Subject: Steering drive wheels for our catalogue

We sell drive parts from a catalogue to small builders of automated guided vehicles, pallet trucks and floor cleaners. They want one module that carries, drives, brakes and steers at a single wheel. Please design three of one family, A, B and C. We expect to sell 400 of each a year.

They carry 400, 600 and 800 kg, with 30% of that sideways in turns, at 1.25, 1.2 and 1.5 m/s. At the floor they pull 220, 450 and 470 N for half an hour and 600, 1,100 and 1,200 N briefly. With the power off they hold 750, 1,600 and 2,500 N. The battery gives 24 V, and motor power is 550 W (steering included), 750 W and 1,000 W.

A steers itself, 125° each way at 100°/s, and hangs from eight M8 screws and two 6 mm dowels on a 172 mm circle. B turns in two bearings of the truck, 60 mm bore below and 50 mm above, 50 mm high in all; its tiller takes six M6 screws on a 37 mm circle. C hangs from eight M10 screws on a 234 mm circle, and the vehicle's own module 2 pinion turns it.

Above the floor they may stand 290, 315 and 650 mm high, and they must turn within circles of 420, 310 and 320 mm. None may weigh over 60 kg, the limit of our customers' lift tables. Floors are dusty and get washed, so motors, brakes and gear cases need IP54. A worn tyre should come off without opening the gears.

Factory cost should be near $1,400, $800 and $1,700. B goes into the cheapest trucks, whose builders count the controller too. Our workshop makes gears and drives. Tooling for any one piece must stay under $10,000, and two fitters assemble everything by hand.

---

**What the floor asks of each wheel**

The loads are 3.9, 5.9 and 7.8 kN upward, with 1.18, 1.77 and 2.35 kN sideways at the tread. The side push matters most, because it acts a full wheel radius below the axle and tilts every bearing above it. I choose tyres of 198 × 70, 210 × 75 and 225 × 75 mm. The half-hour pulls then need 22, 47 and 53 N m at the wheel, and the short ones 59, 116 and 135 N m.

**Finding room for three motors**

A may be only 290 mm high. Its motor, brake and encoder are 130 mm long; stood on end above a 198 mm tyre they reach 328 mm before any gear is added. A gearless hub motor would have to give 22 N m for half an hour, where a geared one gives 1.27. So A's motor lies along the axle, through the wheel, under a dome that turns with the rim.

B has to turn in a 310 mm circle. Its motor is 123 mm long, and beside the tyre it would reach 37.5 + 123 = 160 mm from the steering axis, over the 155 allowed. It passes through a ring-shaped wheel instead. The brake goes on the other end of the shaft, outside the gear cover; behind the motor it would reach 125 + 42 = 167 mm.

C's 1,000 W motor is 182 mm long and its brake 62. Laid through the wheel with 88 mm of gearing like B's, they need 332 mm, more than the 320 mm circle. C may be tall, so its motor stands on the steering axis and a bevel pair turns the drive to the axle.

**From 3,000 rpm to the tread**

A and B use a spur pair and then a pinion inside an internal ring gear: 73/17 × 75/15 = 21.5 and 79/17 × 74/14 = 24.6. C uses 87/17 × 60/15 = 20.5. With 92% efficiency the motors' 1.27, 2.39 and 3.18 N m become 25, 54 and 60 N m at the wheel, with peaks of 70, 130 and 155. The gears are set for 180, 280 and 365 N m, above both those peaks and the brakes' 86, 197 and 328. Tooth root and flank stresses at those limits aren't shown, and must be worked out before release.

B's ring pinion overhangs its bearing by 20 mm. At 280 N m it takes 280 / 0.074 = 3.78 kN, and this pull alone puts 3.78 × 46.5 / 26.5 = 6.6 kN on that bearing, so it is a roller bearing.

A and C have brushless motors and use the same type of Hall sensor board. B has a brushed motor. Brushes wear, but the motor needs no sensor board and only a two-wire controller, which is where the cheapest trucks save money.

**Steering**

A's gearmotor hangs beside the wheel, and its pinion walks round a fixed ring of 110 teeth. On top of the module its 188 mm length would break the height limit and block the cables. Turning on the spot scrubs the tread with about 0.7 × 3,924 × 0.070 / 4 = 48 N m; the drive is rated at 50 and peaks at 120. That 4% over the scrub rests on an assumed grip and omits bearing friction, so heating in repeated turns has to be calculated. Two switches end the range at 140°, and a steel dog meets a stop at 146°. Where the pinion meets the ring it could catch fingers, so a guard milled from aluminium stands on the top plate and covers the mesh, 1.5 mm clear of the ring's teeth at the sides and 1 mm above them.

B has a kingpin with 60 and 50 mm seats. C has a 140-tooth gear screwed to its case, below the fixed ring.

**Carrying the load**

Crossed roller bearings carry A and C, since one row takes thrust, side load and tilt. The equivalent static load is side + 2 × moment / diameter + 0.44 × thrust. For A it is 1.18 + 4.07 + 1.73 = 7.0 kN against 43 kN, and for C 2.35 + 7.16 + 3.45 = 13.0 kN against 52.

The wheels of A and B each run on one four-point ball bearing, large enough to surround the motor's nose. C's wheel overhangs two tapered roller bearings. Its shaft is weakest at the hub's key seat. At 28 mm it would see (7,848 × 9 + 2,354 × 112.5) / 1,826 mm³ = 184 MPa in bending, too much for a turning shaft: at a key seat, hardened and tempered 42CrMo4 endures about 500 / 3 = 167 MPa. So the seat is 32 mm, for 335,000 / 2,647 mm³ = 127 MPa, and the hub's pilot is 46 mm, which leaves metal over the key.

B's leg stands to one side of the load, so its housing is cast steel, with a yield of 300 MPa. I estimate 140 MPa in the leg, still to be tested. The side load reverses, so fatigue has to be worked out too.

**Making 400 of each**

The tooling limit rules out pressure die casting. Housings, rims and most motor ends are sand cast, with 1.2° of draft and 3 mm of stock on machined faces. The lower M8 holes in B's side pad sit 100 mm above the axle: at 96 mm one would end 0.1 mm from the wheel arch and show as a pinhole, and here it keeps 3.5 mm. Flat steel pieces are laser cut. Gears and shafts are turned, and their teeth hobbed or shaped, which is the workshop's own trade; motor shafts, countershafts and large gears are case hardened. C's finned frame is an extrusion, because its section is constant. Only B's terminal box and lid are injection moulded, and both are small.

C's motor frame, flange and shield are aluminium, which helps it stay under 60 kg. We buy the bearings, brakes, wound motor parts, A's steering gearmotor and C's lapped bevel pair.

**Cables and water**

A's five cables run in a channel under the top plate and come up through the slewing ring's 80 mm bore to one socket. B's motor leads end on two M5 studs in a small box. Open notches there would let washing water in, so each lead has a rubber grommet, and the lid presses a 1.2 mm gasket to 1 mm, by 17%. The grommets stand in notches that are open at the top, and the lid keeps them down; with the lid off, a supply lead lifts out with its grommet. C's three phases reach M8 studs in a box on the frame. Lip seals close the shafts and wheels. A and B run in grease, C in oil with a breather.

**Fitting by hand, and changing a tyre**

A's and B's motors are built aside and screwed on as units; C's is stacked on its steering gear. Each motor's seat for the nose bearing is warmed to 80 °C, so the rotor drops in. Where two dowels place a piece inside a module, it has one reamed hole and one slot, so small errors in spacing don't stop it going on.

A's dome comes off with seven screws and its rim with seven more; the rim then slides over the motor while the ring gear keeps the drive closed. C's wheel has five nuts. If B's rim held the wheel bearing itself, that would save a hub but tie the tyre to the drive: brake, gear cover and motor would have to come off first. So the bearing has a hub of its own, which five screws hold to the ring gear. Five more hold the rim, and at about 7 kN each they grip it with 5 × 7,000 × 0.15 × 0.082 = 430 N m, above the gears' 280. Once the supply leads are off and the terminal box is unscrewed, the rim's 142 mm bore slides off over the 131 mm motor.

**Check against the brief**

- Load: to be tested. The slewing bearings and C's shaft pass above; B's leg and the four-point bearings need a load test; A's support, C's case, those bearings and fatigue in B's leg must be calculated first.
- Speed: met, 1.45, 1.34 and 1.73 m/s at 3,000 rpm.
- Pull: met on motor ratings, 253, 514 and 533 N, with peaks of 707, 1,238 and 1,378 N. Half-hour heating is to be tested.
- Holding: met on brake ratings, 868, 1,870 and 2,910 N. The gear teeth's strength is to be calculated.
- Supply and power: met, 24 V; 400 + 150, 750 and 1,000 W.
- A's steering: met, 140° each way at about 120°/s. Heating in repeated turns is to be calculated.
- Mountings: met: A's eight M8 and two 6 mm holes on 172 mm; B's 60 and 50 mm seats, 50 mm high, and six M6 on 37 mm; C's eight M10 on 234 mm and module 2 gear.
- Height: met, 261, 283 and 578 mm, screw heads included.
- Turning circle: met, 380, about 272 and 284 mm.
- Mass: met on estimate for A and B, 43 kg together or 55.5 with all the excess below; to be tested on C. C is budgeted at 47 kg, but the three may come to 102.5 kg instead of 90; if C took all the excess it would weigh 59.5, before its oil. The oil must be added to the sum; above 60 kg, C's iron rim has to be lightened.
- IP54: to be tested on motors, brakes, gear cases and B's terminal box. The steering teeth of A and C run in the open, A's guard covering only the mesh. C's could catch fingers: their mesh needs a guard on the vehicle.
- Tyre change: met, with the gears closed on all three. On B the supply leads and the terminal box come off first, and the separate hub makes B dearer.
- Cost: not costed. The brushed motor, the shared sensor board and sand castings serve it. Parts and hours are still to be priced against the three targets.
- Tooling and hand assembly: served by the same castings, the extrusion and the motors of A and B built aside; tools not costed, and each needs a quote against the $10,000.
- Volume: the processes suit 400 a year.

Other weak spots: B's ring gear and disc clear the floor by only 11 mm, less as the tread wears, so buyers must name the sills they cross. A has no steering brake, and its hard stop has no buffer; the stop's impact strength is yet to be calculated, and buyers asked if steering must hold with the power off. C has no stop of its own, so the vehicle must keep it within what its cables allow.

design.py (build123d, millimetres) builds the pieces and their assembly, and ends with product, the parts list, where each made piece names the folder of its shop programs. Its other words: bodies: what moves as one, the first standing still; joins: how the copies of a body hold; joints: a tree, each at 0 in the pose drawn; couples: gears, screws, belts and cables; cables: drawn only; order: each copy with the way it comes from, and how far; show: about six seconds of the product at work; stands: false if it is held, hung or bolted down; mounted: what a wall, door or bench holds; part_of: the larger machine; carries: the load of its use; yearly: how many are made in a year; spec: the ratings, loads, sizes and flows of such a product; drives: what moves each axis; tolerances: datums, sizes and fits that matter, by piece. Part 1 of 4:

FILE: design.py
"""Three 24 V steering drive wheel modules of one family.

A: horizontal, self-steering on a toothed slewing ring, its motor under a dome.
B: horizontal, on a kingpin, with a brushed motor and an outboard brake.
C: vertical, with a finned motor over a steering gear and a bevel gear case.

Pieces on an axle have z along it (toward the gear side, zero in the middle of the tread) and y up.
Pieces on an upright axis have z up, with zero at the height of the axle.
"""
from math import acos, atan, cos, degrees, hypot, pi, radians, sin, tan
from typing import NamedTuple

from build123d import *


# ---------------------------------------------------------------- standards and kinds of feature
EDGE = 0.5  # lead-in on turned edges
PRESS, HEAVY_PRESS = 0.03, 0.04  # interference, added to the shaft
SHRINK = 0.1  # of a stator in its aluminium frame; a shoulder and a dog screw hold it when the frame is hot
K6 = 0.01  # interference of a small bearing's seats, ISO 286 k6 and N7; twice that from 35 mm
P9 = 0.02  # a key's seat is so much narrower than the key
SLIP = 0.05  # play of a spigot, taken off the shaft
EASY = 0.02  # play of a seat that goes together by hand, ISO 286 g6 and H7
DOWEL_FLOAT, FLANK_PLACE = 0.5, 0.01  # a dowel's room each way along its slot, and how closely the flanks are held
NIP, INNER_NIP = 0.25, 0.15  # a slewing bearing's rings, which come up to 0.12 and 0.08 under width, stand so far proud and are clamped
SHIM = 0.5  # chosen or peeled to size at assembly
WAVE = 1  # fitted height of the wave washer behind a floating bearing
LIP = 1  # an axial seal's lip is pressed back so far
DRAFT = 1.2
STOCK = 3  # on the machined faces of castings
PITCH = {3: 0.5, 4: 0.7, 5: 0.8, 6: 1, 8: 1.25, 10: 1.5, 12: 1.75}  # ISO 261
CLEAR = {3: 3.4, 4: 4.5, 5: 5.5, 6: 6.6, 8: 9, 10: 11, 12: 13}  # ISO 273
CAP_HEAD = {3: (5.5, 2.5), 4: (7, 3), 5: (8.5, 4), 6: (10, 5), 8: (13, 6), 10: (16, 8)}  # ISO 4762: head, key
GLANDS = {12: (15, 16.7, 22, 7), 16: (19, 21.2, 25, 9)}  # EN 62444: hexagon, nut, length, cable way
PAN_HEAD = {2.9: (5.5, 2.4), 3: (5.6, 2.4), 4: (8, 3.1)}  # ISO 7045, ISO 7049
ON_X, ON_Y, ON_Z = Vector(1, 0, 0), Vector(0, 1, 0), Vector(0, 0, 1)
STANDING, HANGING = (Align.CENTER, Align.CENTER, Align.MIN), (Align.CENTER, Align.CENTER, Align.MAX)


class Profile(NamedTuple):
    """Corners (diameter, z) of a round piece, z rising. A third number is a radius, or 0 for a sharp edge."""
    outside: list
    inside: list = []


class Holes(NamedTuple):
    """Like holes, with their mouths at points, on a face that looks along out."""
    points: list
    out: Vector
    d: float
    depth: float
    kind: str = "drill"  # drill, flat (a flat floor), tap or ream
    through: bool = False
    counterbore: tuple = ()  # diameter, depth
    fine: float = 0  # pitch, if not coarse
    countersink: float = 0  # diameter, at 90 degrees

    @property
    def pitch(self):
        return self.fine or PITCH[self.d]

    @property
    def core(self):
        return round(self.d - self.pitch + 0.01, 1)


class DowelSlot(NamedTuple):
    """In a face that looks along -z. The first dowel places the piece by a reamed hole; the second clocks it in this slot, which points at the first."""
    first: Vector
    second: Vector
    d: float
    depth: float
    through: bool = False

    @property
    def mouth(self):
        return Plane(self.second, x_dir=self.first - self.second, z_dir=ON_Z)

    @property
    def width(self):
        return self.d + EASY

    @property
    def flanks(self):
        return [self.mouth.from_local_coords((0, side * self.width / 2, self.depth / 2)) for side in (-1, 1)]


class Gear(NamedTuple):
    """Involute teeth at 20 degrees from z0 to z1; one tooth points along +x."""
    module: float
    teeth: int
    z0: float
    z1: float
    shift: float = 0

    @property
    def tip(self):
        return self.module * (self.teeth + 2 + 2 * self.shift)

    @property
    def backlash(self):
        return 0.06 * self.module


class Key(NamedTuple):
    """DIN 6885 A parallel key, on the +x side of its shaft."""
    width: float
    height: float
    length: float
    sunk: float  # into the shaft
    room: float  # into the hub


class Ring(NamedTuple):
    """A bearing or a seal."""
    bore: float
    outside: float
    width: float

    @property
    def shaft(self):
        return self.bore + K6 * (1 if self.bore < 35 else 2)

    @property
    def sliding(self):
        return self.bore - EASY

    @property
    def housing(self):
        return self.outside - K6 * (1 if self.outside < 35 else 2)

    @property
    def floating(self):
        return self.outside + EASY

    @property
    def race(self):
        return self.bore + 0.32 * (self.outside - self.bore)


class ORing(NamedTuple):
    """With its ISO 3601-2 groove, which squeezes it by 23%."""
    bore: float
    cord: float
    width: float
    depth: float


class Brake(NamedTuple):
    d: float
    length: float
    plate: float
    disc: float
    band: float
    bore: float
    key: Key
    clip: Ring  # DIN 471; its bore is the groove's floor
    screw: int
    circle: float
    seat: float  # under the screw heads


def polar(r, angle, z=0):
    return Vector(r * cos(radians(angle)), r * sin(radians(angle)), z)


def circle_of(count, d, z, first=0):
    return [polar(d / 2, first + 360 * k / count, z) for k in range(count)]


def at_z(points, z):
    return [Vector(p.X, p.Y, z) for p in map(Vector, points)]


def both_sides(*points):
    return [Vector(side * p.X, p.Y, p.Z) for p in map(Vector, points) for side in (1, -1)]


def steps(start, *seats):
    """Corners of a stepped outline; each seat is (diameter, where it ends)."""
    corners = []
    for d, end in seats:
        corners += [(d, start), (d, end)]
        start = end
    return corners


def groove(ring, d, z):
    """Corners of an O-ring's groove, with its middle at z, in a spigot for the bore d."""
    z0, z1 = z - ring.width / 2, z + ring.width / 2
    return [(d - SLIP, z0, 0), (d - 2 * ring.depth, z0), (d - 2 * ring.depth, z1), (d - SLIP, z1, 0)]


def section(profile, edge=EDGE):
    """Half section in the XZ plane, with every square outside edge chamfered."""
    inside = profile.inside or [(0, profile.outside[0][1]), (0, profile.outside[-1][1])]
    corners = [*profile.outside, *reversed(inside)]
    points, rounds = [], []
    for before, corner, after in zip(corners[-1:] + corners, corners, corners[1:] + corners[:1]):
        a, p, b = (Vector(c[0] / 2, c[1]) for c in (before, corner, after))
        come, go = (p - a).normalized(), (b - p).normalized()
        if len(corner) == 2 and edge and p.X and come.cross(go).Z > 0.99 and min((p - a).length, (b - p).length) > 1.9 * edge:
            points += [p - come * edge, p + go * edge]
        else:
            points.append(p)
        if len(corner) == 3 and corner[2]:
            rounds.append((p, corner[2]))
    with BuildSketch(Plane.XZ) as half:
        Polygon(*points, align=None)
        for p, radius in rounds:
            fillet(half.vertices().sort_by_distance(p)[0], radius)
    return half.sketch


def drill(*patterns):
    for holes in patterns:
        with Locations(*[Plane(p, z_dir=holes.out) for p in holes.points]):
            Cylinder(holes.d / 2, holes.depth, align=HANGING, mode=Mode.SUBTRACT)
            if holes.kind == "tap" and not holes.through:
                Cylinder(holes.core / 2, holes.depth + 3 * holes.pitch, align=HANGING, mode=Mode.SUBTRACT)
            if holes.counterbore:
                Cylinder(holes.counterbore[0] / 2, holes.counterbore[1], align=HANGING, mode=Mode.SUBTRACT)
            if holes.countersink:
                Cone(0, holes.countersink / 2, holes.countersink / 2, align=HANGING, mode=Mode.SUBTRACT)


def cut_dowel_slot(slot):
    with BuildSketch(slot.mouth) as outline:
        SlotCenterToCenter(2 * DOWEL_FLOAT, slot.width)
    extrude(outline.sketch, slot.depth, dir=ON_Z, mode=Mode.SUBTRACT)


def bore(d, z0, z1, *places):
    with Locations(*at_z(places or [(0, 0)], z0)):
        Cylinder(d / 2, z1 - z0, align=STANDING, mode=Mode.SUBTRACT)


def seat(d, mouth, floor, place=(0, 0)):
    """A bore for a bearing, a seal or a spigot, with its lead-in."""
    bore(d, min(mouth, floor), max(mouth, floor), place)
    lead_in(d, Plane((*place, mouth), z_dir=(0, 0, mouth - floor)))


def lead_in(d, mouth):
    with Locations(mouth):
        Cone(d / 2, d / 2 + EDGE, EDGE, align=HANGING, mode=Mode.SUBTRACT)


def half_tooth(module, teeth, shift, backlash, r):
    """Half the angle, in degrees, that an involute tooth fills at radius r."""
    pressure = radians(20)
    slope = acos(min(module * teeth / 2 * cos(pressure) / r, 1))
    at_pitch = (pi / 2 + 2 * shift * tan(pressure) - backlash / module) / teeth
    return degrees(at_pitch + tan(pressure) - pressure - tan(slope) + slope)


def gear_outline(gear, dedendum=1.25, addendum=1.08, play=1):
    """All teeth, a little higher than the blank. With a negative play it is the room inside an internal gear."""
    pitch_r = gear.module * gear.teeth / 2
    root, tip = (pitch_r + gear.module * (gear.shift + h) for h in (-dedendum, addendum))
    foot = max(root, pitch_r * cos(radians(20)))
    flank = [(r, half_tooth(gear.module, gear.teeth, gear.shift, play * gear.backlash, r)) for r in (foot, (foot + tip) / 2, tip)]
    edges, step = [], 360 / gear.teeth
    for k in range(gear.teeth):
        rising, falling = ([polar(r, k * step + side * a) for r, a in flank] for side in (-1, 1))
        floor = [polar(root, k * step + a) for a in (flank[0][1], step / 2, step - flank[0][1])]
        edges += [Edge.make_three_point_arc(*rising), Edge.make_line(rising[2], falling[2]), Edge.make_three_point_arc(*falling[::-1])]
        if foot > root:
            edges += [Edge.make_line(falling[0], floor[0]), Edge.make_three_point_arc(*floor), Edge.make_line(floor[2], polar(foot, (k + 1) * step - flank[0][1]))]
        else:
            edges.append(Edge.make_three_point_arc(*floor))
    return Wire(edges)


def internal_outline(gear):
    return gear_outline(gear, dedendum=0.8, addendum=1.25, play=-1.5)


def cut_teeth(gear):
    gaps = Face(Wire.make_circle(gear.tip / 2 + 1), [gear_outline(gear)])
    extrude(Pos(0, 0, gear.z0) * gaps, gear.z1 - gear.z0, dir=ON_Z, mode=Mode.SUBTRACT)


def cut_internal_teeth(gear):
    extrude(Pos(0, 0, gear.z0) * Face(internal_outline(gear)), gear.z1 - gear.z0, dir=ON_Z, mode=Mode.SUBTRACT)


def key_place(key, shaft_d, z):
    """The floor of a key seat whose middle is at z."""
    return Plane((shaft_d / 2 - key.sunk, 0, z), x_dir=ON_Z, z_dir=ON_X)


def cut_key_seat(key, shaft_d, z):
    with BuildSketch(key_place(key, shaft_d, z)) as slot:
        SlotOverall(key.length, key.width - P9)
    extrude(slot.sketch, key.height, dir=ON_X, mode=Mode.SUBTRACT)


def cut_keyway(key, bore_d, z0, z1):
    with Locations((0, 0, z0)):
        Box(bore_d / 2 + key.room, key.width, z1 - z0, align=(Align.MIN, Align.CENTER, Align.MIN), mode=Mode.SUBTRACT)


def cut_hall_flat(z0, z1):
    with Locations((HALL_FLAT, 0, z0)):
        Box(HALL_SEAT, HALL_SEAT, z1 - z0, align=(Align.MIN, Align.CENTER, Align.MIN), mode=Mode.SUBTRACT)


def rounded(corners, radius=0):
    """A polygon with round corners; a third number gives a corner its own radius."""
    with BuildSketch() as outline:
        with BuildLine():
            Polyline(*[c[:2] for c in corners], close=True)
        make_face()
        for corner in corners:
            if r := corner[2] if len(corner) > 2 else radius:
                fillet(outline.vertices().sort_by_distance(Vector(*corner[:2]))[0], r)
    return outline.sketch


def stadium(r, low, high):
    with BuildSketch() as outline:
        with Locations((0, (low + high) / 2)):
            SlotCenterToCenter(high - low, 2 * r, rotation=90)
    return outline.sketch


def drafted(outline, z0, z1, mode=Mode.ADD):
    """Extrudes an outline from z0 to z1, narrowing by the draft."""
    return extrude(Pos(0, 0, z0) * outline, abs(z1 - z0), dir=ON_Z * (1 if z1 > z0 else -1), taper=DRAFT, mode=mode)


def taper(length):
    """What a diameter loses by draft over that length."""
    return 2 * abs(length) * tan(radians(DRAFT))


def plan(y):
    """A level plane of a piece on an axle: its x is along the axle, its y across it."""
    return Plane((0, y, 0), x_dir=ON_Z, z_dir=ON_Y)


KEY_4, KEY_5, KEY_6, KEY_8 = Key(4, 4, 10, 2.5, 1.8), Key(5, 5, 10, 3, 2.3), Key(6, 6, 18, 3.5, 2.8), Key(8, 7, 22, 4, 3.3)
KEY_5_LONG, KEY_10 = KEY_5._replace(length=18), Key(10, 8, 22, 5, 3.3)
BEARING_6001, BEARING_6002, BEARING_6003 = Ring(12, 28, 8), Ring(15, 32, 9), Ring(17, 35, 10)
BEARING_6004, BEARING_6005 = Ring(20, 42, 12), Ring(25, 47, 12)
BEARING_NJ202, BEARING_NJ1004 = Ring(15, 35, 11), Ring(20, 42, 12)
BEARING_QJ1820, BEARING_QJ1824 = Ring(100, 125, 13), Ring(120, 150, 16)  # four-point contact, so that one row takes the wheel's tilt
BEARING_RB12016, BEARING_RA19013 = Ring(120, 150, 16), Ring(190, 216, 13)
BEARING_30203, BEARING_32005, BEARING_32007, ROLLER_ANGLE = Ring(17, 40, 13.25), Ring(25, 47, 15), Ring(35, 62, 18), 14
SEAL_15, SEAL_20, SEAL_25, SEAL_35 = Ring(15, 26, 7), Ring(20, 35, 7), Ring(25, 40, 7), Ring(35, 52, 7)  # DIN 3760
SHIM_36, SHIM_37, SHIM_50, SHIM_190 = Ring(36, 39.9, SHIM), Ring(37, 46.9, SHIM), Ring(50, 61.9, SHIM), Ring(190.1, 198, SHIM)
SUPPORT_15, SUPPORT_17, SUPPORT_20 = Ring(15.1, 21, 1.5), Ring(17.1, 24, 1.5), Ring(20.1, 28, 2)  # DIN 988
WAVE_28, WAVE_32, WAVE_35 = Ring(21, 27, WAVE), Ring(26, 31.5, WAVE), Ring(28, 34.5, WAVE)
O_RING_121, O_RING_142 = ORing(121, 1.5, 2, 1.15), ORing(142, 2, 2.7, 1.55)
SMALL_BRAKE = Brake(84, 42, 4, 6, 18, 12, KEY_4, Ring(11.5, 15.5, 1), 4, 72, 37)
LARGE_BRAKE = Brake(126, 62, 6, 10, 28, 15, KEY_5, Ring(14.3, 18.7, 1), 6, 112, 55)
BRAKE_GAP = 0.2
BRAKE_HUB, BRAKE_SHOULDER, CLIP_GROOVE = 14, 1, 1.1  # the hub slides onto its key by hand, between a shoulder and a circlip
DOWEL_D, DOWEL_LENGTH = 5, 12  # ISO 2338
DOWEL_DEPTH = DOWEL_LENGTH / 2 + 1

# Hall sensor board of the brushless motors
HALL_D, HALL_BORE, HALL_T, HALL_CIRCLE, HALL_WASHER = 66, 36, 1.6, 56, 0.5  # the shaft's bearing passes through its bore
HALL_TRACK, HALL_GAP = 43, 4.6  # the sensors' circle; from the shield to the magnet ring
HALL_PLUGS, HALL_PLUG_R, HALL_PLUG_Z = {"trunk": -62, "encoder": -90, "brake": -115, "thermistor": -36}, 30, 3.6
# Commutation is timed by shape: the rotor's key and the magnet ring's flat lie on one side of the shaft, each under a north pole,
# and a dog screw in a slot behind a tooth turns the stator to the board's screws
HALL_SEAT, HALL_FLAT, HALL_GLUE = 20, 9, 0.03
HALL_MAGNET = Ring(HALL_SEAT + 2 * HALL_GLUE, 48, 4)
DOG_ANGLE, DOG_D, DOG_LENGTH, DOG_SCREW = 105, 4, 3, (6, 10)  # ISO 4028

# ---------------------------------------------------------------- unit A
A_TYRE_D, A_TREAD, A_RIM_D = 198, 70, 160
A_HALF = A_TREAD / 2
A_CENTRES = 45  # motor to countershaft
A_MOTOR_PINION, A_LARGE_TEETH = Gear(1, 17, 49, 62), Gear(1, 73, 51, 61)
A_COUNTER_PINION, A_RING_TEETH = Gear(1.5, 15, 13, 33, 0.3), Gear(1.5, 75, 10, 31, 0.3)
A_SLEW_TEETH, A_STEER_TEETH = Gear(2, 110, 127, 143), Gear(2, 34, 130, 142)
A_BOSS_END, A_RACE_END = -3, 10  # the wheel bearing lies between them
A_DISC_FACE, A_PARTING, A_BACK, A_FRONT = 36, 42, 68, -45
A_TOP, A_PLATE_T, A_RING_TOP = 114, 5, 149
A_PLATE_TOP = A_TOP + A_PLATE_T
A_STEER_R, A_STEER_ANGLE, A_STEER_RANGE = A_SLEW_TEETH.module * (A_SLEW_TEETH.teeth + A_STEER_TEETH.teeth) / 2, -58, 140
A_STEER_AT = polar(A_STEER_R, A_STEER_ANGLE)

A_TYRE = Profile([(A_TYRE_D, -A_HALF, 5), (A_TYRE_D, A_HALF, 5)], [(A_RIM_D, -A_HALF, 0), (A_RIM_D, A_HALF, 0)])
# The ring gear is the wheel's hub and holds its bearing. The rim slides onto it over the motor, so that a tyre is changed with the dome off and no more.
A_DOME_SPIGOT, A_RING_SEAT = 128, 150
A_RACE_SEAT = BEARING_QJ1820.outside - PRESS  # ISO 286 N7; the inner ring, whose load stands still, is a sliding fit
A_RIM = Profile([(A_RIM_D, -A_HALF, 0), (A_RIM_D, A_HALF, 0)],
                steps(-A_HALF, (A_DOME_SPIGOT, -8), (119, A_BOSS_END), (A_RING_SEAT, A_HALF)))
A_DOME_SCREWS, A_DOME_CIRCLE, A_DOME_SEAT, A_DOME_END, A_DOME_FIRST = 7, 145, -46, -140, 7
A_RING_CIRCLE, A_RING_FIRST = 140, A_DOME_FIRST + 180 / A_DOME_SCREWS  # between the dome's screws
A_RIM_HOLES = [Holes(circle_of(A_DOME_SCREWS, A_DOME_CIRCLE, -A_HALF, A_DOME_FIRST), -ON_Z, 6, 12, "tap"),
               Holes(circle_of(A_DOME_SCREWS, A_RING_CIRCLE, -A_HALF, A_RING_FIRST), -ON_Z, CLEAR[5], A_BOSS_END + A_HALF, through=True, counterbore=(9.5, 20))]
A_WHEEL_SEAL = Ring(136, 146, 6)
A_RING_GEAR = Profile(steps(A_BOSS_END, (A_RING_SEAT - SLIP, A_HALF)),
                      [*steps(A_BOSS_END, (A_RACE_SEAT, A_RACE_END)), (110, A_RACE_END, 0), (110, A_RING_TEETH.z1, 0), *steps(A_RING_TEETH.z1, (A_WHEEL_SEAL.outside, A_HALF))])
A_RING_GEAR_HOLES = Holes(circle_of(A_DOME_SCREWS, A_RING_CIRCLE, A_BOSS_END, A_RING_FIRST), -ON_Z, 5, 10, "tap")
A_DOME = Profile([(112, A_DOME_END, 30), (158, -41, 0), (158, -A_HALF), (A_DOME_SPIGOT - SLIP, -A_HALF), (A_DOME_SPIGOT - SLIP, -31)],
                 [(0, A_DOME_END), (0, -135), (102, -135, 25), (121, -88, 0), (121, -31, 0)])
A_DOME_POCKETS = Holes(circle_of(A_DOME_SCREWS, A_DOME_CIRCLE, A_DOME_SEAT - 54, A_DOME_FIRST), -ON_Z, CLEAR[6], 65, through=True, counterbore=(11, 54))

A_NOSE_D, A_NOSE_BEARING, A_NOSE_END = 48, 18, 38  # the motor and all in it
A_MOTOR_D, A_STATOR_D, A_SHELL_END, A_SHIELD_IN, A_SHIELD_END = 108, 92, -72, -70, -82
A_CORE, A_REAR_BEARING = (-52, -20), A_SHIELD_IN - BEARING_6002.width
A_MOTOR_SHELL = Profile(steps(A_SHELL_END, (A_MOTOR_D, A_BOSS_END), (A_NOSE_D - SLIP, A_NOSE_END)),
                        steps(A_SHELL_END, (A_STATOR_D, A_CORE[1]), (90, -11), (43, A_NOSE_BEARING), (BEARING_6004.housing, 30), (SEAL_20.outside, A_NOSE_END)))
A_MOTOR_SCREWS = both_sides((28, 9), (27, -20))  # the key passes beside the large gear
A_POWER_WAY, A_SIGNAL_WAY, A_LEAD_R = Vector(-13, -38), polar(42.5, -75), 48  # the signal cable passes behind a tooth of the stator
A_SHIELD_CIRCLE = 100
A_SHELL_HOLES = [Holes(at_z(A_MOTOR_SCREWS, A_BOSS_END), ON_Z, 5, 8, "tap", True),
                 Holes(at_z([A_POWER_WAY], A_BOSS_END), ON_Z, 9, 8, through=True), Holes(at_z([A_SIGNAL_WAY], A_BOSS_END), ON_Z, 5, 8, through=True),
                 Holes(circle_of(4, A_SHIELD_CIRCLE, A_SHELL_END, 45), -ON_Z, 4, 12, "tap")]
A_CORE_MIDDLE = sum(A_CORE) / 2
A_DOG_HOLE = Holes([polar(A_MOTOR_D / 2, DOG_ANGLE, A_CORE_MIDDLE)], polar(1, DOG_ANGLE), DOG_SCREW[0], 8.2, "tap", True)
A_SHIELD_RIM = A_SHIELD_END - 2  # its recess centres the brake, whose bore centres the encoder
A_LEAD_SLOT = (36, 6, A_SHIELD_IN - 7)  # from the board to each socket: inner radius, width, floor
A_SHIELD = Profile(steps(A_SHIELD_RIM, (A_MOTOR_D, A_SHELL_END), (A_STATOR_D - SLIP, A_SHIELD_IN)),
                   steps(A_SHIELD_RIM, (SMALL_BRAKE.d + EASY, A_SHIELD_END), (27, A_REAR_BEARING - WAVE), (BEARING_6002.floating, A_SHIELD_IN)))
A_SHIELD_HOLES = [Holes(circle_of(4, A_SHIELD_CIRCLE, A_SHIELD_RIM, 45), -ON_Z, CLEAR[4], 12, through=True),
                  Holes(circle_of(3, SMALL_BRAKE.circle, A_SHIELD_END, 90), -ON_Z, 4, 12, "tap", True),
                  Holes([polar(A_LEAD_R, HALL_PLUGS[name], A_SHIELD_RIM) for name in ("brake", "encoder")], -ON_Z, 8, 7, "tap", fine=0.5),
                  Holes(circle_of(2, HALL_CIRCLE, A_SHIELD_IN), ON_Z, 3, 7, "tap")]
A_ROTOR_SEAT, A_ENCODER_D, A_ENCODER_T, A_ENCODER_CIRCLE, A_ENCODER_BORE = 22, 30, 9, 38, 8
A_BRAKE_END = A_SHIELD_END - SMALL_BRAKE.length
A_BRAKE_CLIP, A_HALL_SEAT = A_SHIELD_END - SMALL_BRAKE.plate - BRAKE_HUB, (A_SHIELD_IN, A_SHIELD_IN + HALL_GAP + HALL_MAGNET.width)
A_MOTOR_SHAFT = Profile(steps(A_BRAKE_END - 8, (A_ENCODER_BORE - PRESS, A_BRAKE_END + 4), (SMALL_BRAKE.bore - EASY, A_BRAKE_CLIP - CLIP_GROOVE), (SMALL_BRAKE.clip.bore, A_BRAKE_CLIP),
                              (SMALL_BRAKE.bore - EASY, A_SHIELD_END - BRAKE_SHOULDER), (BEARING_6002.shaft, A_HALL_SEAT[0]), (HALL_SEAT, A_HALL_SEAT[1]),
                              (A_ROTOR_SEAT + PRESS, A_CORE[1]), (25, A_NOSE_BEARING), (BEARING_6004.shaft, A_NOSE_END + 1), (14, A_MOTOR_PINION.z0), (A_MOTOR_PINION.tip, A_MOTOR_PINION.z1)))
A_BRAKE_KEY = A_SHIELD_END - SMALL_BRAKE.plate - BRAKE_HUB / 2
A_COUNTER_BEARINGS, A_GEAR_SEAT = (A_LARGE_TEETH.z0 - SUPPORT_15.width - BEARING_NJ202.width, 64), 14
A_COUNTERSHAFT = Profile(steps(A_COUNTER_PINION.z0, (A_COUNTER_PINION.tip, A_COUNTER_PINION.z1), (19.4, A_COUNTER_BEARINGS[0]), (BEARING_NJ202.shaft, A_LARGE_TEETH.z0 - EDGE),
                               (A_GEAR_SEAT + PRESS, A_COUNTER_BEARINGS[1]), (BEARING_6001.shaft, A_COUNTER_BEARINGS[1] + BEARING_6001.width)))
A_LARGE_GEAR = Profile(steps(A_LARGE_TEETH.z0, (A_LARGE_TEETH.tip, A_LARGE_TEETH.z1)), steps(A_LARGE_TEETH.z0, (A_GEAR_SEAT, A_LARGE_TEETH.z1)))

A_HALF_WIDTH, A_ARM_UNDER, A_ARCH_R, A_DISC_D, A_SHOULDER_D = 61, 87, 102, 152, 106
A_FOOT, A_FOOT_R = -58, 26
A_GEAR_ROOM_R, A_GEAR_FLOOR, A_PINION_ROOM_D = 40, 49, 30
A_CHANNEL_W, A_CHANNEL_DEPTH, A_CHANNEL_END = 34, 9, 22  # cable way under the plate
A_GRIP_T, A_CABLES = 8, {"power": (-12, 7), "steering": (-4, 6), "right": (2, 3), "left": (7, 3), "signal": (13, 4)}  # place across the channel, diameter
A_HUB_CIRCLE, A_HUB_BORE = 96, 80
A_HUB_SCREWS = both_sides(*[polar(A_HUB_CIRCLE / 2, side * 53) for side in (1, -1)])
A_HUB_DOWELS, A_HUB_DOWEL = [Vector(0, side * 50) for side in (-1, 1)], (8, 24, 9)  # through support, plate and hub: across, long, in the support
A_COVER_SCREWS, A_COVER_DOWELS = both_sides((38, 76), (42, 10)) + [Vector(0, -21)], both_sides((46.5, 45))
A_GLAND_HOLES = Holes(at_z([A_POWER_WAY, A_SIGNAL_WAY], A_BACK), ON_Z, 12, 10, "tap", fine=1.5)  # EN 60423
A_SUPPORT_BACK_HOLES = [Holes(at_z(A_MOTOR_SCREWS[:2], A_GEAR_FLOOR), ON_Z, CLEAR[5], 52, through=True, counterbore=(9.5, 9)),
                        Holes(at_z(A_MOTOR_SCREWS[2:], A_BACK), ON_Z, CLEAR[5], 71, through=True, counterbore=(9.5, 28)), A_GLAND_HOLES,
                        Holes(at_z([A_POWER_WAY], A_BACK), ON_Z, 9, 71, through=True), Holes(at_z([A_SIGNAL_WAY], A_BACK), ON_Z, 6.6, 71, through=True),
                        Holes(at_z(A_COVER_SCREWS, A_BACK), ON_Z, 5, 11, "tap"), Holes(at_z(A_COVER_DOWELS, A_BACK), ON_Z, DOWEL_D, DOWEL_DEPTH, "ream")]
A_SUPPORT_TOP_HOLES = [Holes([Vector(p.Y, A_TOP, p.X) for p in A_HUB_SCREWS], ON_Y, 10, 22, "tap", True),
                       Holes([Vector(p.Y, A_TOP, p.X) for p in A_HUB_DOWELS], ON_Y, A_HUB_DOWEL[0], A_HUB_DOWEL[2] + 1, "ream")]
A_COVER_T, A_COVER_BOSS_D = 8, 38
A_COVER_OUTLINE = [(-52, 90, 20), (-52, 0, 12), (-20, -28, 12), (20, -28, 12), (52, 0, 12), (52, 90, 20)]
A_COVER_HOLES = [Holes(at_z(A_COVER_SCREWS, A_BACK), -ON_Z, CLEAR[5], A_COVER_T, through=True), Holes(at_z(A_COVER_DOWELS[:1], A_BACK), -ON_Z, DOWEL_D, A_COVER_T, "ream", True)]
A_COVER_DOWEL_SLOT = DowelSlot(*at_z(A_COVER_DOWELS, A_BACK), DOWEL_D, A_COVER_T, through=True)

A_SLEW_RACE = (A_SLEW_TEETH.z0 - NIP, A_SLEW_TEETH.z0 - NIP + BEARING_RB12016.width)
A_SLEW_SEAL = Ring(145, 159, 2.5)
A_SHOULDER_BORE = 141  # the RB12016's housing shoulder
A_MOUNT_CIRCLE, A_RETAINER_CIRCLE, A_RETAINER_D, A_RETAINER_T = 172, 164, 180, 4
# A dog under the ring covers a switch from the end of the range on, and meets the stop on the plate, face to face, after the overtravel
A_STOP_R, A_STOP_W, A_STOP_T, A_LIMIT_HALF, A_OVERTRAVEL = 100, 16, 6, 10, 6
A_STEERED = 45
A_LIMIT_ANGLE = 180 - A_STEERED
A_SENSOR_ANGLE = 180 - A_STEER_RANGE - A_LIMIT_HALF
A_STOP_HALF = A_SENSOR_ANGLE - A_OVERTRAVEL
A_LIMIT_HOLES = Holes([polar(A_STOP_R, side * A_LIMIT_HALF / 2, A_STOP_T) for side in (-1, 1)], ON_Z, CLEAR[6], A_STOP_T, through=True, countersink=13.6)
A_STOP_HOLES = Holes([polar(A_STOP_R, side * (A_STOP_HALF - 9), A_STOP_T) for side in (-1, 1)], ON_Z, 8, A_STOP_T, "tap", True)
A_SENSOR_D, A_SENSOR_LENGTH, A_SENSOR_GAP = 8, 30, 0.8  # the gap is set by thread and nut
A_SENSOR_FACE = A_SLEW_TEETH.z0 - A_STOP_T - A_SENSOR_GAP
A_TOOTHED_RING = Profile(steps(A_SLEW_TEETH.z0, (A_SLEW_TEETH.tip, A_SLEW_TEETH.z1), (198, A_RING_TOP)),
                         steps(A_SLEW_TEETH.z0, (BEARING_RB12016.outside + SLIP, A_SLEW_RACE[1]), (A_SHOULDER_BORE, A_RING_TOP - A_SLEW_SEAL.width), (A_SLEW_SEAL.outside, A_RING_TOP)))
A_TOOTHED_RING_HOLES = [Holes(circle_of(8, A_MOUNT_CIRCLE, A_RING_TOP, 22.5), ON_Z, 8, 14, "tap", countersink=9.5), Holes(circle_of(2, A_MOUNT_CIRCLE, A_RING_TOP), ON_Z, 6, 9, "ream"),
                        Holes(circle_of(8, A_RETAINER_CIRCLE, A_SLEW_TEETH.z0), -ON_Z, 4, 7, "tap"),
                        Holes(at_z([p.rotate(Axis.Z, A_LIMIT_ANGLE - A_STEER_ANGLE) for p in A_LIMIT_HOLES.points], A_SLEW_TEETH.z0), -ON_Z, 6, 8, "tap")]
A_RETAINER_HOLES = Holes(circle_of(8, A_RETAINER_CIRCLE, A_RETAINER_T), ON_Z, CLEAR[4], A_RETAINER_T, through=True, countersink=9.2)
A_HUB_SPLIT = 139
A_HUB_TOP = A_HUB_SPLIT - INNER_NIP
A_HUB = Profile(steps(A_PLATE_TOP, (129, A_SLEW_RACE[0]), (BEARING_RB12016.bore - SLIP, A_HUB_TOP)), steps(A_PLATE_TOP, (A_HUB_BORE, A_HUB_TOP)))
A_HUB_HOLES = [Holes(at_z(A_HUB_SCREWS, A_PLATE_TOP), -ON_Z, CLEAR[10], A_HUB_TOP - A_PLATE_TOP, through=True),
               Holes(at_z(A_HUB_DOWELS[:1], A_PLATE_TOP), -ON_Z, A_HUB_DOWEL[0], A_HUB_TOP - A_PLATE_TOP, "ream", True)]
A_HUB_DOWEL_SLOT = DowelSlot(*at_z(A_HUB_DOWELS, A_PLATE_TOP), A_HUB_DOWEL[0], A_HUB_DOWEL[1] - A_HUB_DOWEL[2] - A_PLATE_T + 1)
A_HUB_CAP = Profile(steps(A_HUB_SPLIT, (BEARING_RB12016.bore - SLIP, A_SLEW_RACE[1]), (129, A_RING_TOP - 2), (A_SLEW_SEAL.bore, A_RING_TOP)), steps(A_HUB_SPLIT, (A_HUB_BORE, A_RING_TOP)))
A_HUB_CAP_HOLES = Holes(at_z(A_HUB_SCREWS, A_RING_TOP), ON_Z, CLEAR[10], A_RING_TOP - A_HUB_SPLIT, through=True)

A_GEARMOTOR_D, A_GEARMOTOR_PILOT, A_GEARMOTOR_CIRCLE, A_GEARMOTOR_SHAFT = 80, 50, 65, 19
A_GEARMOTOR_JOINTS = (A_TOP, 93, 52, 29, -41, -52, -74)  # face, flange, the two stages, motor, shield, encoder cap
A_GEARMOTOR_SCREWS = [A_STEER_AT + p for p in circle_of(4, A_GEARMOTOR_CIRCLE, 0, A_STEER_ANGLE + 45)]
A_PINION_HUB = 122
A_PINION_KEY = (A_PINION_HUB + A_STEER_TEETH.z1) / 2
A_STEER_PINION = Profile(steps(A_PINION_HUB, (34, A_STEER_TEETH.z0), (A_STEER_TEETH.tip, A_STEER_TEETH.z1)), steps(A_PINION_HUB, (A_GEARMOTOR_SHAFT, A_STEER_TEETH.z1)))
A_PINION_SCREW = Holes([Vector(-17, 0, 126)], -ON_X, 5, 9, "tap", True)
A_PLATE_HUB_R, A_PLATE_LOBE_R = 72, 46
A_PLATE_SLOT = [(12, -20), (40, -20), (40, 20), (12, 20)]
A_GUARD, A_GUARD_GAP, A_GUARD_EAR = (78, 85, 25, 27), 1.5, 4  # bore, outside, and the heights of roof and top over the plate; the gap to the ring's teeth
A_GUARD_SCREWS = [Vector(-28, side * 44) for side in (-1, 1)]  # from the pinion's axis, with the ring toward -x
A_SENSORS = [polar(A_STOP_R, side * A_SENSOR_ANGLE) for side in (-1, 1)]
A_SOCKET, A_SOCKET_EAR = (-29, 6, 52, 26), 4  # from, to, width, height
A_CONDUIT_AT, A_CONDUIT, A_FITTING = Vector(A_SOCKET[1], -12, 139), Ring(7, 10, 18), 7  # the switches' leads reach the socket in a corrugated sleeve
A_SOCKET_SCREWS = [Vector(sum(A_SOCKET[:2]) / 2, side * 31) for side in (-1, 1)]
A_PLATE_CUT_HOLES = [Holes(at_z(A_HUB_SCREWS, A_PLATE_T), ON_Z, CLEAR[10], A_PLATE_T, through=True), Holes(at_z(A_GEARMOTOR_SCREWS, A_PLATE_T), ON_Z, CLEAR[6], A_PLATE_T, through=True),
                     A_STOP_HOLES._replace(points=at_z(A_STOP_HOLES.points, A_PLATE_T), d=CLEAR[8], kind="drill")]
A_PLATE_REAMED = Holes(A_HUB_DOWELS[:1], -ON_Z, A_HUB_DOWEL[0], A_PLATE_T, "ream", True)  # in one set-up with the gearmotor's bore: they fix the steering mesh
A_PLATE_DOWEL_SLOT = DowelSlot(*A_HUB_DOWELS, A_HUB_DOWEL[0], A_PLATE_T, through=True)
A_PLATE_TAPPED = [Holes(at_z(A_SENSORS, A_PLATE_T), ON_Z, A_SENSOR_D, A_PLATE_T, "tap", True, fine=1),
                  Holes(at_z(A_SOCKET_SCREWS + [A_STEER_AT + p.rotate(Axis.Z, A_STEER_ANGLE) for p in A_GUARD_SCREWS], A_PLATE_T), ON_Z, 4, A_PLATE_T, "tap", True), Holes([polar(160, a, A_PLATE_T) for a in (4, 20)], ON_Z, 5, A_PLATE_T, "tap", True)]

# ---------------------------------------------------------------- unit B
B_TYRE_D, B_TREAD, B_RIM_D = 210, 75, 184
B_HALF = B_TREAD / 2
B_CENTRES = 60  # motor to countershaft
B_MOTOR_PINION, B_LARGE_TEETH = Gear(1.25, 17, 55, 70), Gear(1.25, 79, 57, 69)
B_COUNTER_PINION, B_RING_TEETH = Gear(2, 14, 19, 39, 0.3), Gear(2, 74, 14, 39.5, 0.3)
B_BOSS_END, B_RACE_END = -2, 14  # the wheel bearing lies between them
B_STEP_FACE, B_DISC_FACE, B_PARTING, B_BACK, B_COVER_FACE, B_TOP = 40.5, 47, 56, 72, 86, 125
B_COVER_PARTING, B_STEER_RANGE = 68, 90

B_TYRE = Profile([(B_TYRE_D, -B_HALF, 4), (B_TYRE_D, B_HALF, 4)], [(B_RIM_D, -B_HALF, 0), (B_RIM_D, B_HALF, 0)])
# The hub holds the wheel bearing. The rim slides onto it over the motor: every other screw holds the rim, and the heads of the rest lie in pockets under its web.
B_RING_SEAT, B_RING_CIRCLE, B_RING_SCREWS, B_WEB = 174, 164, 10, (-18, -8)
B_RIM = Profile([(B_RIM_D, -B_HALF, 0), (B_RIM_D, B_HALF, 0)],
                steps(-B_HALF, (B_RING_SEAT, B_WEB[0]), (142, B_WEB[1]), (B_RING_SEAT, B_HALF)))
B_RIM_HOLES = [Holes(circle_of(B_RING_SCREWS, B_RING_CIRCLE, B_WEB[0])[::2], -ON_Z, CLEAR[5], B_WEB[1] - B_WEB[0], through=True),
               Holes(circle_of(B_RING_SCREWS, B_RING_CIRCLE, B_WEB[1])[1::2], ON_Z, 9.5, 6, "flat")]
B_WHEEL_HUB = Profile(steps(B_WEB[1], (B_RING_SEAT - SLIP, B_RACE_END)), steps(B_WEB[1], (142, B_BOSS_END), (BEARING_QJ1824.outside - PRESS, B_RACE_END)))
B_WHEEL_HUB_HOLES = [Holes(circle_of(B_RING_SCREWS, B_RING_CIRCLE, B_WEB[1])[k::2], -ON_Z, CLEAR[5], B_RACE_END - B_WEB[1], through=True) for k in (0, 1)]
B_WHEEL_SEAL = Ring(170, 182, 6)
B_RING_GEAR = Profile(steps(B_RACE_END, (B_RING_SEAT - 3 * SLIP, 38), (188, 46)),
                      [(145, B_RACE_END, 0), (145, B_RING_TEETH.z1, 0), *steps(B_RING_TEETH.z1, (168, B_DISC_FACE + LIP - B_WHEEL_SEAL.width), (B_WHEEL_SEAL.outside, 46))])
B_RING_GEAR_HOLES = Holes(circle_of(B_RING_SCREWS, B_RING_CIRCLE, B_RACE_END), -ON_Z, 5, 11, "tap")
# The large gear holds the roller bearing's inner ring on its shoulder, through a support washer
B_COUNTER_BEARINGS, B_GEAR_SEAT = (B_LARGE_TEETH.z0 - SUPPORT_20.width - BEARING_NJ1004.width, 71), 17
B_COUNTERSHAFT = Profile(steps(B_COUNTER_PINION.z0, (B_COUNTER_PINION.tip, B_COUNTER_PINION.z1), (24, B_COUNTER_BEARINGS[0]), (BEARING_NJ1004.shaft, B_LARGE_TEETH.z0 - EDGE),
                               (B_GEAR_SEAT + PRESS, B_COUNTER_BEARINGS[1]), (BEARING_6002.shaft, B_COUNTER_BEARINGS[1] + BEARING_6002.width)))
B_LARGE_GEAR = Profile(steps(B_LARGE_TEETH.z0, (B_LARGE_TEETH.tip, B_LARGE_TEETH.z1)), steps(B_LARGE_TEETH.z0, (B_GEAR_SEAT, B_LARGE_TEETH.z1)))

B_MOTOR_D, B_TUBE_BORE, B_TUBE_ENDS, B_CAP_D, B_CAP_SEAT, B_CAP_END = 130, 120, (-94, -12), 108, -100, -125
B_NOSE_D, B_NOSE_BEARING, B_NOSE_END, B_CAP_FLOOR, B_REAR_BEARING = 60, 22, 42, -112, -120
B_TIE_CIRCLE = 110
B_MOTOR_SCREWS = both_sides((39, 17), (30, -30))  # the key passes beside the large gear
B_MOTOR_FLANGE = Profile(steps(-15, (B_TUBE_BORE - SLIP, B_TUBE_ENDS[1]), (B_MOTOR_D, -4), (128, B_BOSS_END), (B_NOSE_D - SLIP, B_NOSE_END)),
                         steps(-15, (50, B_NOSE_BEARING), (BEARING_6005.housing, 34), (SEAL_25.outside, B_NOSE_END)))
B_MOTOR_FLANGE_HOLES = [Holes(at_z(B_MOTOR_SCREWS, B_BOSS_END), ON_Z, 6, 13, "tap", True), Holes(circle_of(3, B_TIE_CIRCLE, B_BOSS_END), ON_Z, 5, 13, "tap", True)]
B_MOTOR_TUBE = Profile(steps(B_TUBE_ENDS[0], (B_MOTOR_D, B_TUBE_ENDS[1])), steps(B_TUBE_ENDS[0], (B_TUBE_BORE, B_TUBE_ENDS[1])))
B_END_CAP = Profile([(B_CAP_D, B_CAP_END, 3), (B_CAP_D, B_CAP_SEAT), *steps(B_CAP_SEAT, (B_MOTOR_D, B_TUBE_ENDS[0]), (B_TUBE_BORE - SLIP, -91))],
                    [(0, B_CAP_END), (0, -122), *steps(-122, (26, B_REAR_BEARING - WAVE), (BEARING_6002.floating, B_CAP_FLOOR), (96, -91))])
B_MAGNETS, B_MAGNET_ARC, B_SLOTS, B_COMMUTATOR = 6, 42, 37, Ring(18, 56, 22)  # wave wound, a bar to each slot
B_BRUSH, B_BRUSH_Z, B_BRUSH_CIRCLE = (16, 6.3, 16), -99, 72  # long, wide, along the bars: 13 degrees in a neutral zone of 18, at 14 A/cm2
B_BRUSH_ANGLES = [k * 360 / B_MAGNETS for k in range(B_MAGNETS)]  # midway between the poles, to run alike both ways
B_HOLD_R, B_HOLD_D, B_HOLD_LIFT = 41, 2.5, 2  # pins through the cap hold the brushes back while it goes on; the same holes show their wear
B_LEAD_ANGLE, B_LEAD_Z, B_LEADS, B_LEAD_D, B_POST_R = 201, -105, 11, 5, 38
B_LEAD_PLANE = Plane(polar(B_CAP_D / 2, B_LEAD_ANGLE, B_LEAD_Z), x_dir=polar(1, B_LEAD_ANGLE + 90), z_dir=polar(1, B_LEAD_ANGLE))
B_END_CAP_HOLES = [Holes(circle_of(3, B_TIE_CIRCLE, B_CAP_SEAT), -ON_Z, CLEAR[5], 9, through=True), Holes(circle_of(2, B_BRUSH_CIRCLE, B_CAP_FLOOR, 90), ON_Z, 4, 7, "tap"),
                   Holes([polar(B_HOLD_R, angle, B_CAP_END) for angle in B_BRUSH_ANGLES], -ON_Z, 6, B_CAP_FLOOR - B_CAP_END, "tap", True)]
B_FIELD_PIN = (2.5, 6)  # it turns the brushes to the field
B_TUBE_PIN_HOLE = Holes([polar((B_MOTOR_D + B_TUBE_BORE) / 4, 300, B_TUBE_ENDS[0])], -ON_Z, B_FIELD_PIN[0], 3.5, "ream")
B_CAP_PIN_HOLE = B_TUBE_PIN_HOLE._replace(out=ON_Z, d=B_FIELD_PIN[0] + 2 * SLIP)  # the spigot centres the cap, so the pin has play
B_CAP_NOTCH_W = 10
B_LEAD_HOLES = Holes([B_LEAD_PLANE.from_local_coords((side * B_LEADS / 2, 0, 0)) for side in (-1, 1)], B_LEAD_PLANE.z_dir, 8, 7.5, through=True)
B_CORE, B_ARMATURE_D, B_ARMATURE_SEAT, B_MAGNET_ENDS = (-76, -26), 98, 22, (-80, -22)
B_BRAKE_CLIP = B_COVER_FACE + SMALL_BRAKE.plate + BRAKE_HUB
B_MOTOR_SHAFT = Profile(steps(B_REAR_BEARING, (BEARING_6002.shaft, B_REAR_BEARING + BEARING_6002.width), (B_COMMUTATOR.bore + PRESS, -86), (B_ARMATURE_SEAT + PRESS, B_CORE[1]),
                              (28, B_NOSE_BEARING), (BEARING_6005.shaft, B_NOSE_END + 1), (17, B_MOTOR_PINION.z0), (B_MOTOR_PINION.tip, B_MOTOR_PINION.z1),
                              (SEAL_15.bore, B_COVER_FACE + BRAKE_SHOULDER),
                              (SMALL_BRAKE.bore - EASY, B_BRAKE_CLIP), (SMALL_BRAKE.clip.bore, B_BRAKE_CLIP + CLIP_GROOVE), (SMALL_BRAKE.bore - EASY, 108)))
B_BRAKE_KEY = B_COVER_FACE + SMALL_BRAKE.plate + BRAKE_HUB / 2

B_BOX_ANGLE, B_BOX_Z, B_BOX_SIZE, B_BOX_WALL, B_BOX_TOP, B_LID_T = 171, -64, (35, 46), 2, 17, 2.5
B_BOX_EARS, B_EAR_W, B_EAR_T, B_LID_SCREWS, B_TERMINALS, B_TERMINAL_TOP, B_NOTCH_W, B_NOTCH_FLOOR, B_GASKET_T = 47, 11, 3.5, 33, 16, 8, 9, 6, 1
B_STUD_HEX, B_STUD_TOP, B_POST_TOP = 8, 16.5, 7  # the lugs are clamped between the stud's hexagon and a nut, clear of the plastic

B_BOX_PLANE = Plane(polar(B_MOTOR_D / 2, B_BOX_ANGLE, B_BOX_Z), x_dir=ON_Z, z_dir=polar(1, B_BOX_ANGLE))
B_TUBE_HOLES = Holes([polar(B_MOTOR_D / 2, B_BOX_ANGLE, B_BOX_Z + side * B_BOX_EARS / 2) for side in (-1, 1)], polar(1, B_BOX_ANGLE), 4, 5.2, "tap", True)
B_LABEL = (-86, -41, 96, 148)  # from, to, and the angles that it covers

# The housing is of weldable G20Mn5, normalised by the foundry (yield 300 MPa); full load and side load together put some 140 MPa into its leg.
B_DISC_D, B_STEP_D, B_SHOULDER_D, B_CASE_R, B_ARCH_R, B_ARM_UNDER = 188, 166, 128, 66, 109, 87
B_GEAR_ROOM_R, B_GEAR_FLOOR, B_PINION_ROOM_D = 52.5, 55, 36
B_CASE_CROWN = 78  # the case keeps its full width up to the arm
B_HAUNCH, B_BLEND = (74, -10, 30), (101, 38)  # the leg's flanks beside the gear room: half width, foot, full from; the blend into the arm: radius, reach
B_RIB_ANGLES, B_RIB = (-135, -45), (8, 88, 68)  # from the disc to the case: thick, outer radius, top
B_PAD_X, B_PAD_ENDS = -75, (-26, 50)
B_ARM_PLAN = [(-41, -34, 26), (B_PAD_ENDS[0], -62, 4), (B_PAD_ENDS[0], B_PAD_X - 5, 0), (B_PARTING, B_PAD_X - 5, 0), (B_PARTING, B_HAUNCH[0], 0), (20, 62, 30), (-41, 36, 34)]
B_ARM_BEVEL = (0, B_ARM_UNDER, B_PAD_ENDS[0] + 6)  # a point of the bevel under the arm's free end
B_PAD_HOLES = Holes([Vector(B_PAD_X, y, z) for y, z in ((117, -12), (117, 16), (117, 44), (100, 2), (100, 44))], -ON_X, 8, 12, "tap")
B_TOP_SLOT = (40, 54, 6, 8, 3)  # from, to, width, across, depth
B_COVER_SCREWS, B_COVER_DOWELS = both_sides((35, 108), (59.5, B_CENTRES), (59.5, 0)) + [Vector(0, -59.5)], both_sides((59.5, 30))
B_DRAIN = (-70, 4, 48)  # what passes the seal runs out under the brake: angle, width and depth, reach
B_HOUSING_BACK_HOLES = [Holes(at_z(B_MOTOR_SCREWS, B_GEAR_FLOOR), ON_Z, CLEAR[6], 57, through=True, counterbore=(11, 12)),
                        Holes(at_z(B_COVER_SCREWS, B_BACK), ON_Z, 6, 13, "tap"), Holes(at_z(B_COVER_DOWELS, B_BACK), ON_Z, DOWEL_D, DOWEL_DEPTH, "ream")]
B_GREASE_HOLE = Holes([Vector(-8, B_TOP, 64)], ON_Y, 6, 13, "tap", True)
B_COVER_HOLES = [Holes(at_z(B_COVER_SCREWS, B_BACK), -ON_Z, CLEAR[6], B_COVER_FACE - B_BACK, through=True),
                 Holes(at_z(B_COVER_DOWELS[:1], B_BACK), -ON_Z, DOWEL_D, DOWEL_DEPTH, "ream"),
                 Holes(circle_of(3, SMALL_BRAKE.circle, B_COVER_FACE, -90), ON_Z, 4, 10, "tap")]
B_COVER_DOWEL_SLOT = DowelSlot(*at_z(B_COVER_DOWELS, B_BACK), DOWEL_D, DOWEL_DEPTH)
B_PIN_SPIGOT, B_PIN_FOOT, B_PIN_TOP = 44, 112, 178
B_KINGPIN = Profile([*steps(B_PIN_FOOT, (B_PIN_SPIGOT + 2 * PRESS, B_TOP)), (77, B_TOP, 0), (77, B_TOP + 1, 0), (72, 128, 0), *steps(128, (60, 152), (50, B_PIN_TOP))],
                    steps(B_PIN_FOOT, (16, B_PIN_TOP)))
B_KINGPIN_HOLES = Holes(circle_of(6, 37, B_PIN_TOP, 30), ON_Z, 6, 14, "tap")

# ---------------------------------------------------------------- unit C
C_TYRE_D, C_TREAD, C_RIM_D = 225, 75, 174
C_HALF = C_TREAD / 2
C_CENTRES = 65  # motor to bevel pinion
C_MOTOR_PINION, C_LARGE_TEETH = Gear(1.25, 17, 142, 157), Gear(1.25, 87, 143, 155)
BEVEL_MODULE, BEVEL_TEETH, BEVEL_FACE, BEVEL_SHIFT, BEVEL_BACKLASH = 2, (15, 60), 17, 0.3, 0.14
C_STEER_TEETH = Gear(2, 140, 165, 181)
C_TOP = C_STEER_TEETH.z0

C_TYRE = Profile([(C_RIM_D + 24, -C_HALF, 12), (C_TYRE_D, -C_HALF + 4, 4), (C_TYRE_D, C_HALF - 4, 4), (C_RIM_D + 24, C_HALF, 12)], [(C_RIM_D, -C_HALF, 0), (C_RIM_D, C_HALF, 0)])
C_WEB, C_PILOT_D, C_STUDS, C_STUD_CIRCLE, C_STUD_LENGTH, C_STUD_FIRST = (-33, -24), 46, 5, 72, 50, 186
C_RIM = Profile([(C_RIM_D, -C_HALF, 0), (C_RIM_D, C_HALF, 0)],
                [(150, -C_HALF, 0), (126, C_WEB[0], 0), (C_PILOT_D, C_WEB[0]), (C_PILOT_D, C_WEB[1]), (158, C_WEB[1], 10), (162, C_HALF)])
C_RIM_HOLES = Holes(circle_of(C_STUDS, C_STUD_CIRCLE, C_WEB[0], C_STUD_FIRST), -ON_Z, CLEAR[12], 9, through=True)
C_HUB_ENDS, C_HUB_BORE, C_HUB_FLANGE = (-34, -6), 32, -12
C_HUB = Profile(steps(C_HUB_ENDS[0], (C_PILOT_D - SLIP, C_WEB[1]), (98, C_HUB_FLANGE), (46, C_HUB_ENDS[1])), steps(C_HUB_ENDS[0], (C_HUB_BORE, C_HUB_ENDS[1])))
C_HUB_HOLES = Holes(circle_of(C_STUDS, C_STUD_CIRCLE, C_WEB[1], C_STUD_FIRST), -ON_Z, 12, 12, "tap", True)
C_FACE, C_PARTING, C_FRONT, C_RIB, C_BOSS_END = 92, 77, 40, 90, -4
C_WHEEL_BEARINGS, C_CROWN_SEAT, C_CROWN_BORE, C_SEAL_Z = (8, C_FACE), 60, 30, 0
# The cups of the four tapered bearings, whose loads stand still, slide in their seats: every shim is changed by hand.
C_WHEEL_SEAT = C_WHEEL_BEARINGS[0] - SHIM  # this shim sets the bevels' backlash, the one in the cover the preload
C_WHEEL_SHAFT = Profile(steps(C_HUB_ENDS[0] + 1, (C_HUB_BORE + HEAVY_PRESS, C_HUB_ENDS[1]), (BEARING_32007.shaft, C_WHEEL_BEARINGS[0] + BEARING_32007.width), (42, C_CROWN_SEAT),
                              (C_CROWN_BORE + HEAVY_PRESS, C_FACE), (BEARING_32005.shaft + K6, C_FACE + BEARING_32005.width)))  # m6 under the tapered rollers
C_WHEEL_SHAFT_HOLE = Holes([Vector(0, 0, C_HUB_ENDS[0] + 1)], -ON_Z, 10, 21, "tap")
C_HUB_KEY, C_CROWN_KEY = -20, 76
C_END_WASHER = Ring(10.5, 42, 7)

C_HALF_WIDTH, C_COLUMN_HALF, C_BOSS_D, C_ARCH_R, C_OPENING_D, C_CROWN_FLOOR = 73, 69, 78, 119, 124, 46
C_LUG = (28, -94, 52)  # half width, foot, where it begins
C_UPPER_PLAN = [(-90, -38, 10), (-28, -67, 30), (C_FRONT + 6, -C_COLUMN_HALF, 0), (C_FRONT + 6, C_COLUMN_HALF, 0), (-28, 67, 30), (-90, 38, 10)]
C_UPPER_SIDE = [(-92, C_TOP + 6, 0), (-92, 145, 0), (-62, 143, 10), (-36, 135, 20), (8, 131, 4), (12, 114, 4), (C_FRONT + 6, 86, 0), (C_FRONT + 6, C_TOP + 6, 0)]
C_WELL_R, C_WELL_FOOT, C_POCKET_UNDER, C_POCKET_WALL_R = 43, 118, 122, 65
C_GEAR_ROOM_R, C_SUMP_R, C_SUMP_FLOOR = 58, 32, 128
C_LIP = (157, 14)  # the rim under the steering gear: underside, where it ends
C_BEVEL_BEARINGS, C_BEVEL_WAY_D = (68, 119), 36
C_UPPER_END = C_BEVEL_BEARINGS[1] + BEARING_30203.width
C_PINION_SEAT = C_BEVEL_BEARINGS[0] - SHIM  # this shim, under the lower cup, sets the pinion's depth in mesh
C_GEAR_FLOOR = C_UPPER_END + SHIM  # this one sets the preload, as the bearing plate is screwed down on the upper cup
C_BEARING_PLATE, C_PLATE_CIRCLE = Ring(33, 74, 5), 52
C_PLATE_HOLES = Holes(circle_of(4, C_PLATE_CIRCLE, C_BEARING_PLATE.width, 45), ON_Z, CLEAR[5], C_BEARING_PLATE.width, through=True, countersink=11.4)
C_INNER_SCREWS, C_NOSE_SCREWS, C_LUG_SCREWS = ([Vector(x, side * y) for x, y in group for side in (1, -1)] for group in ([(21, 57), (-26, 55)], [(-77, 31)], [(102, 53)]))
C_CASE_DOWELS = [Vector(-61, 0), Vector(-2, 60)]
C_CASE_TOP_HOLES = [Holes([Vector(p.Y, C_TOP, p.X) for p in C_INNER_SCREWS + C_NOSE_SCREWS + C_LUG_SCREWS], ON_Y, 8, 14, "tap"),
                    Holes([Vector(p.Y, C_TOP, p.X) for p in C_CASE_DOWELS], ON_Y, DOWEL_D, DOWEL_DEPTH, "ream"),
                    Holes([Vector(p.Y, C_GEAR_FLOOR, C_CENTRES + p.X) for p in C_PLATE_HOLES.points], ON_Y, 5, 9, "tap")]
C_COVER_CIRCLE, C_COVER_SEAT, C_COVER_END = 135, 98, 114
C_CASE_FACE_HOLES = Holes(circle_of(8, C_COVER_CIRCLE, C_FACE, 22.5), ON_Z, 6, 12, "tap")
C_DRAIN = Holes([Vector(0, C_LUG[1], 68)], -ON_Y, 10, 33, "tap", True, fine=1)
C_FILLER = Holes([Vector(C_COLUMN_HALF + 0.7, 150, C_CENTRES)], ON_X, 10, 12, "tap", True, fine=1)  # oil to its edge, so that the spur gears dip
C_COVER_SPIGOT, C_COVER_RING = 88, 90
C_COVER = Profile([(C_OPENING_D - SLIP, C_COVER_SPIGOT), *groove(O_RING_121, C_OPENING_D, C_COVER_RING), (C_OPENING_D - SLIP, C_FACE),
                   *steps(C_FACE, (2 * C_HALF_WIDTH, C_COVER_SEAT)), (118, C_COVER_SEAT, 0), (68, C_COVER_END, 10)],
                  [*steps(C_COVER_SPIGOT, (116, 93), (BEARING_32005.floating, C_FACE + BEARING_32005.width + SHIM), (40, 108.5)), (0, 108.5), (0, C_COVER_END)])
C_COVER_HOLES = Holes(circle_of(8, C_COVER_CIRCLE, C_COVER_SEAT, 22.5), ON_Z, CLEAR[6], 6, through=True)
C_GEAR_BORE, C_GEAR_FOOT, C_GEAR_KEY = BEARING_30203.bore, C_UPPER_END + SUPPORT_17.width, 144.5  # the gear and the upper cone slide on, and the lock nut clamps them
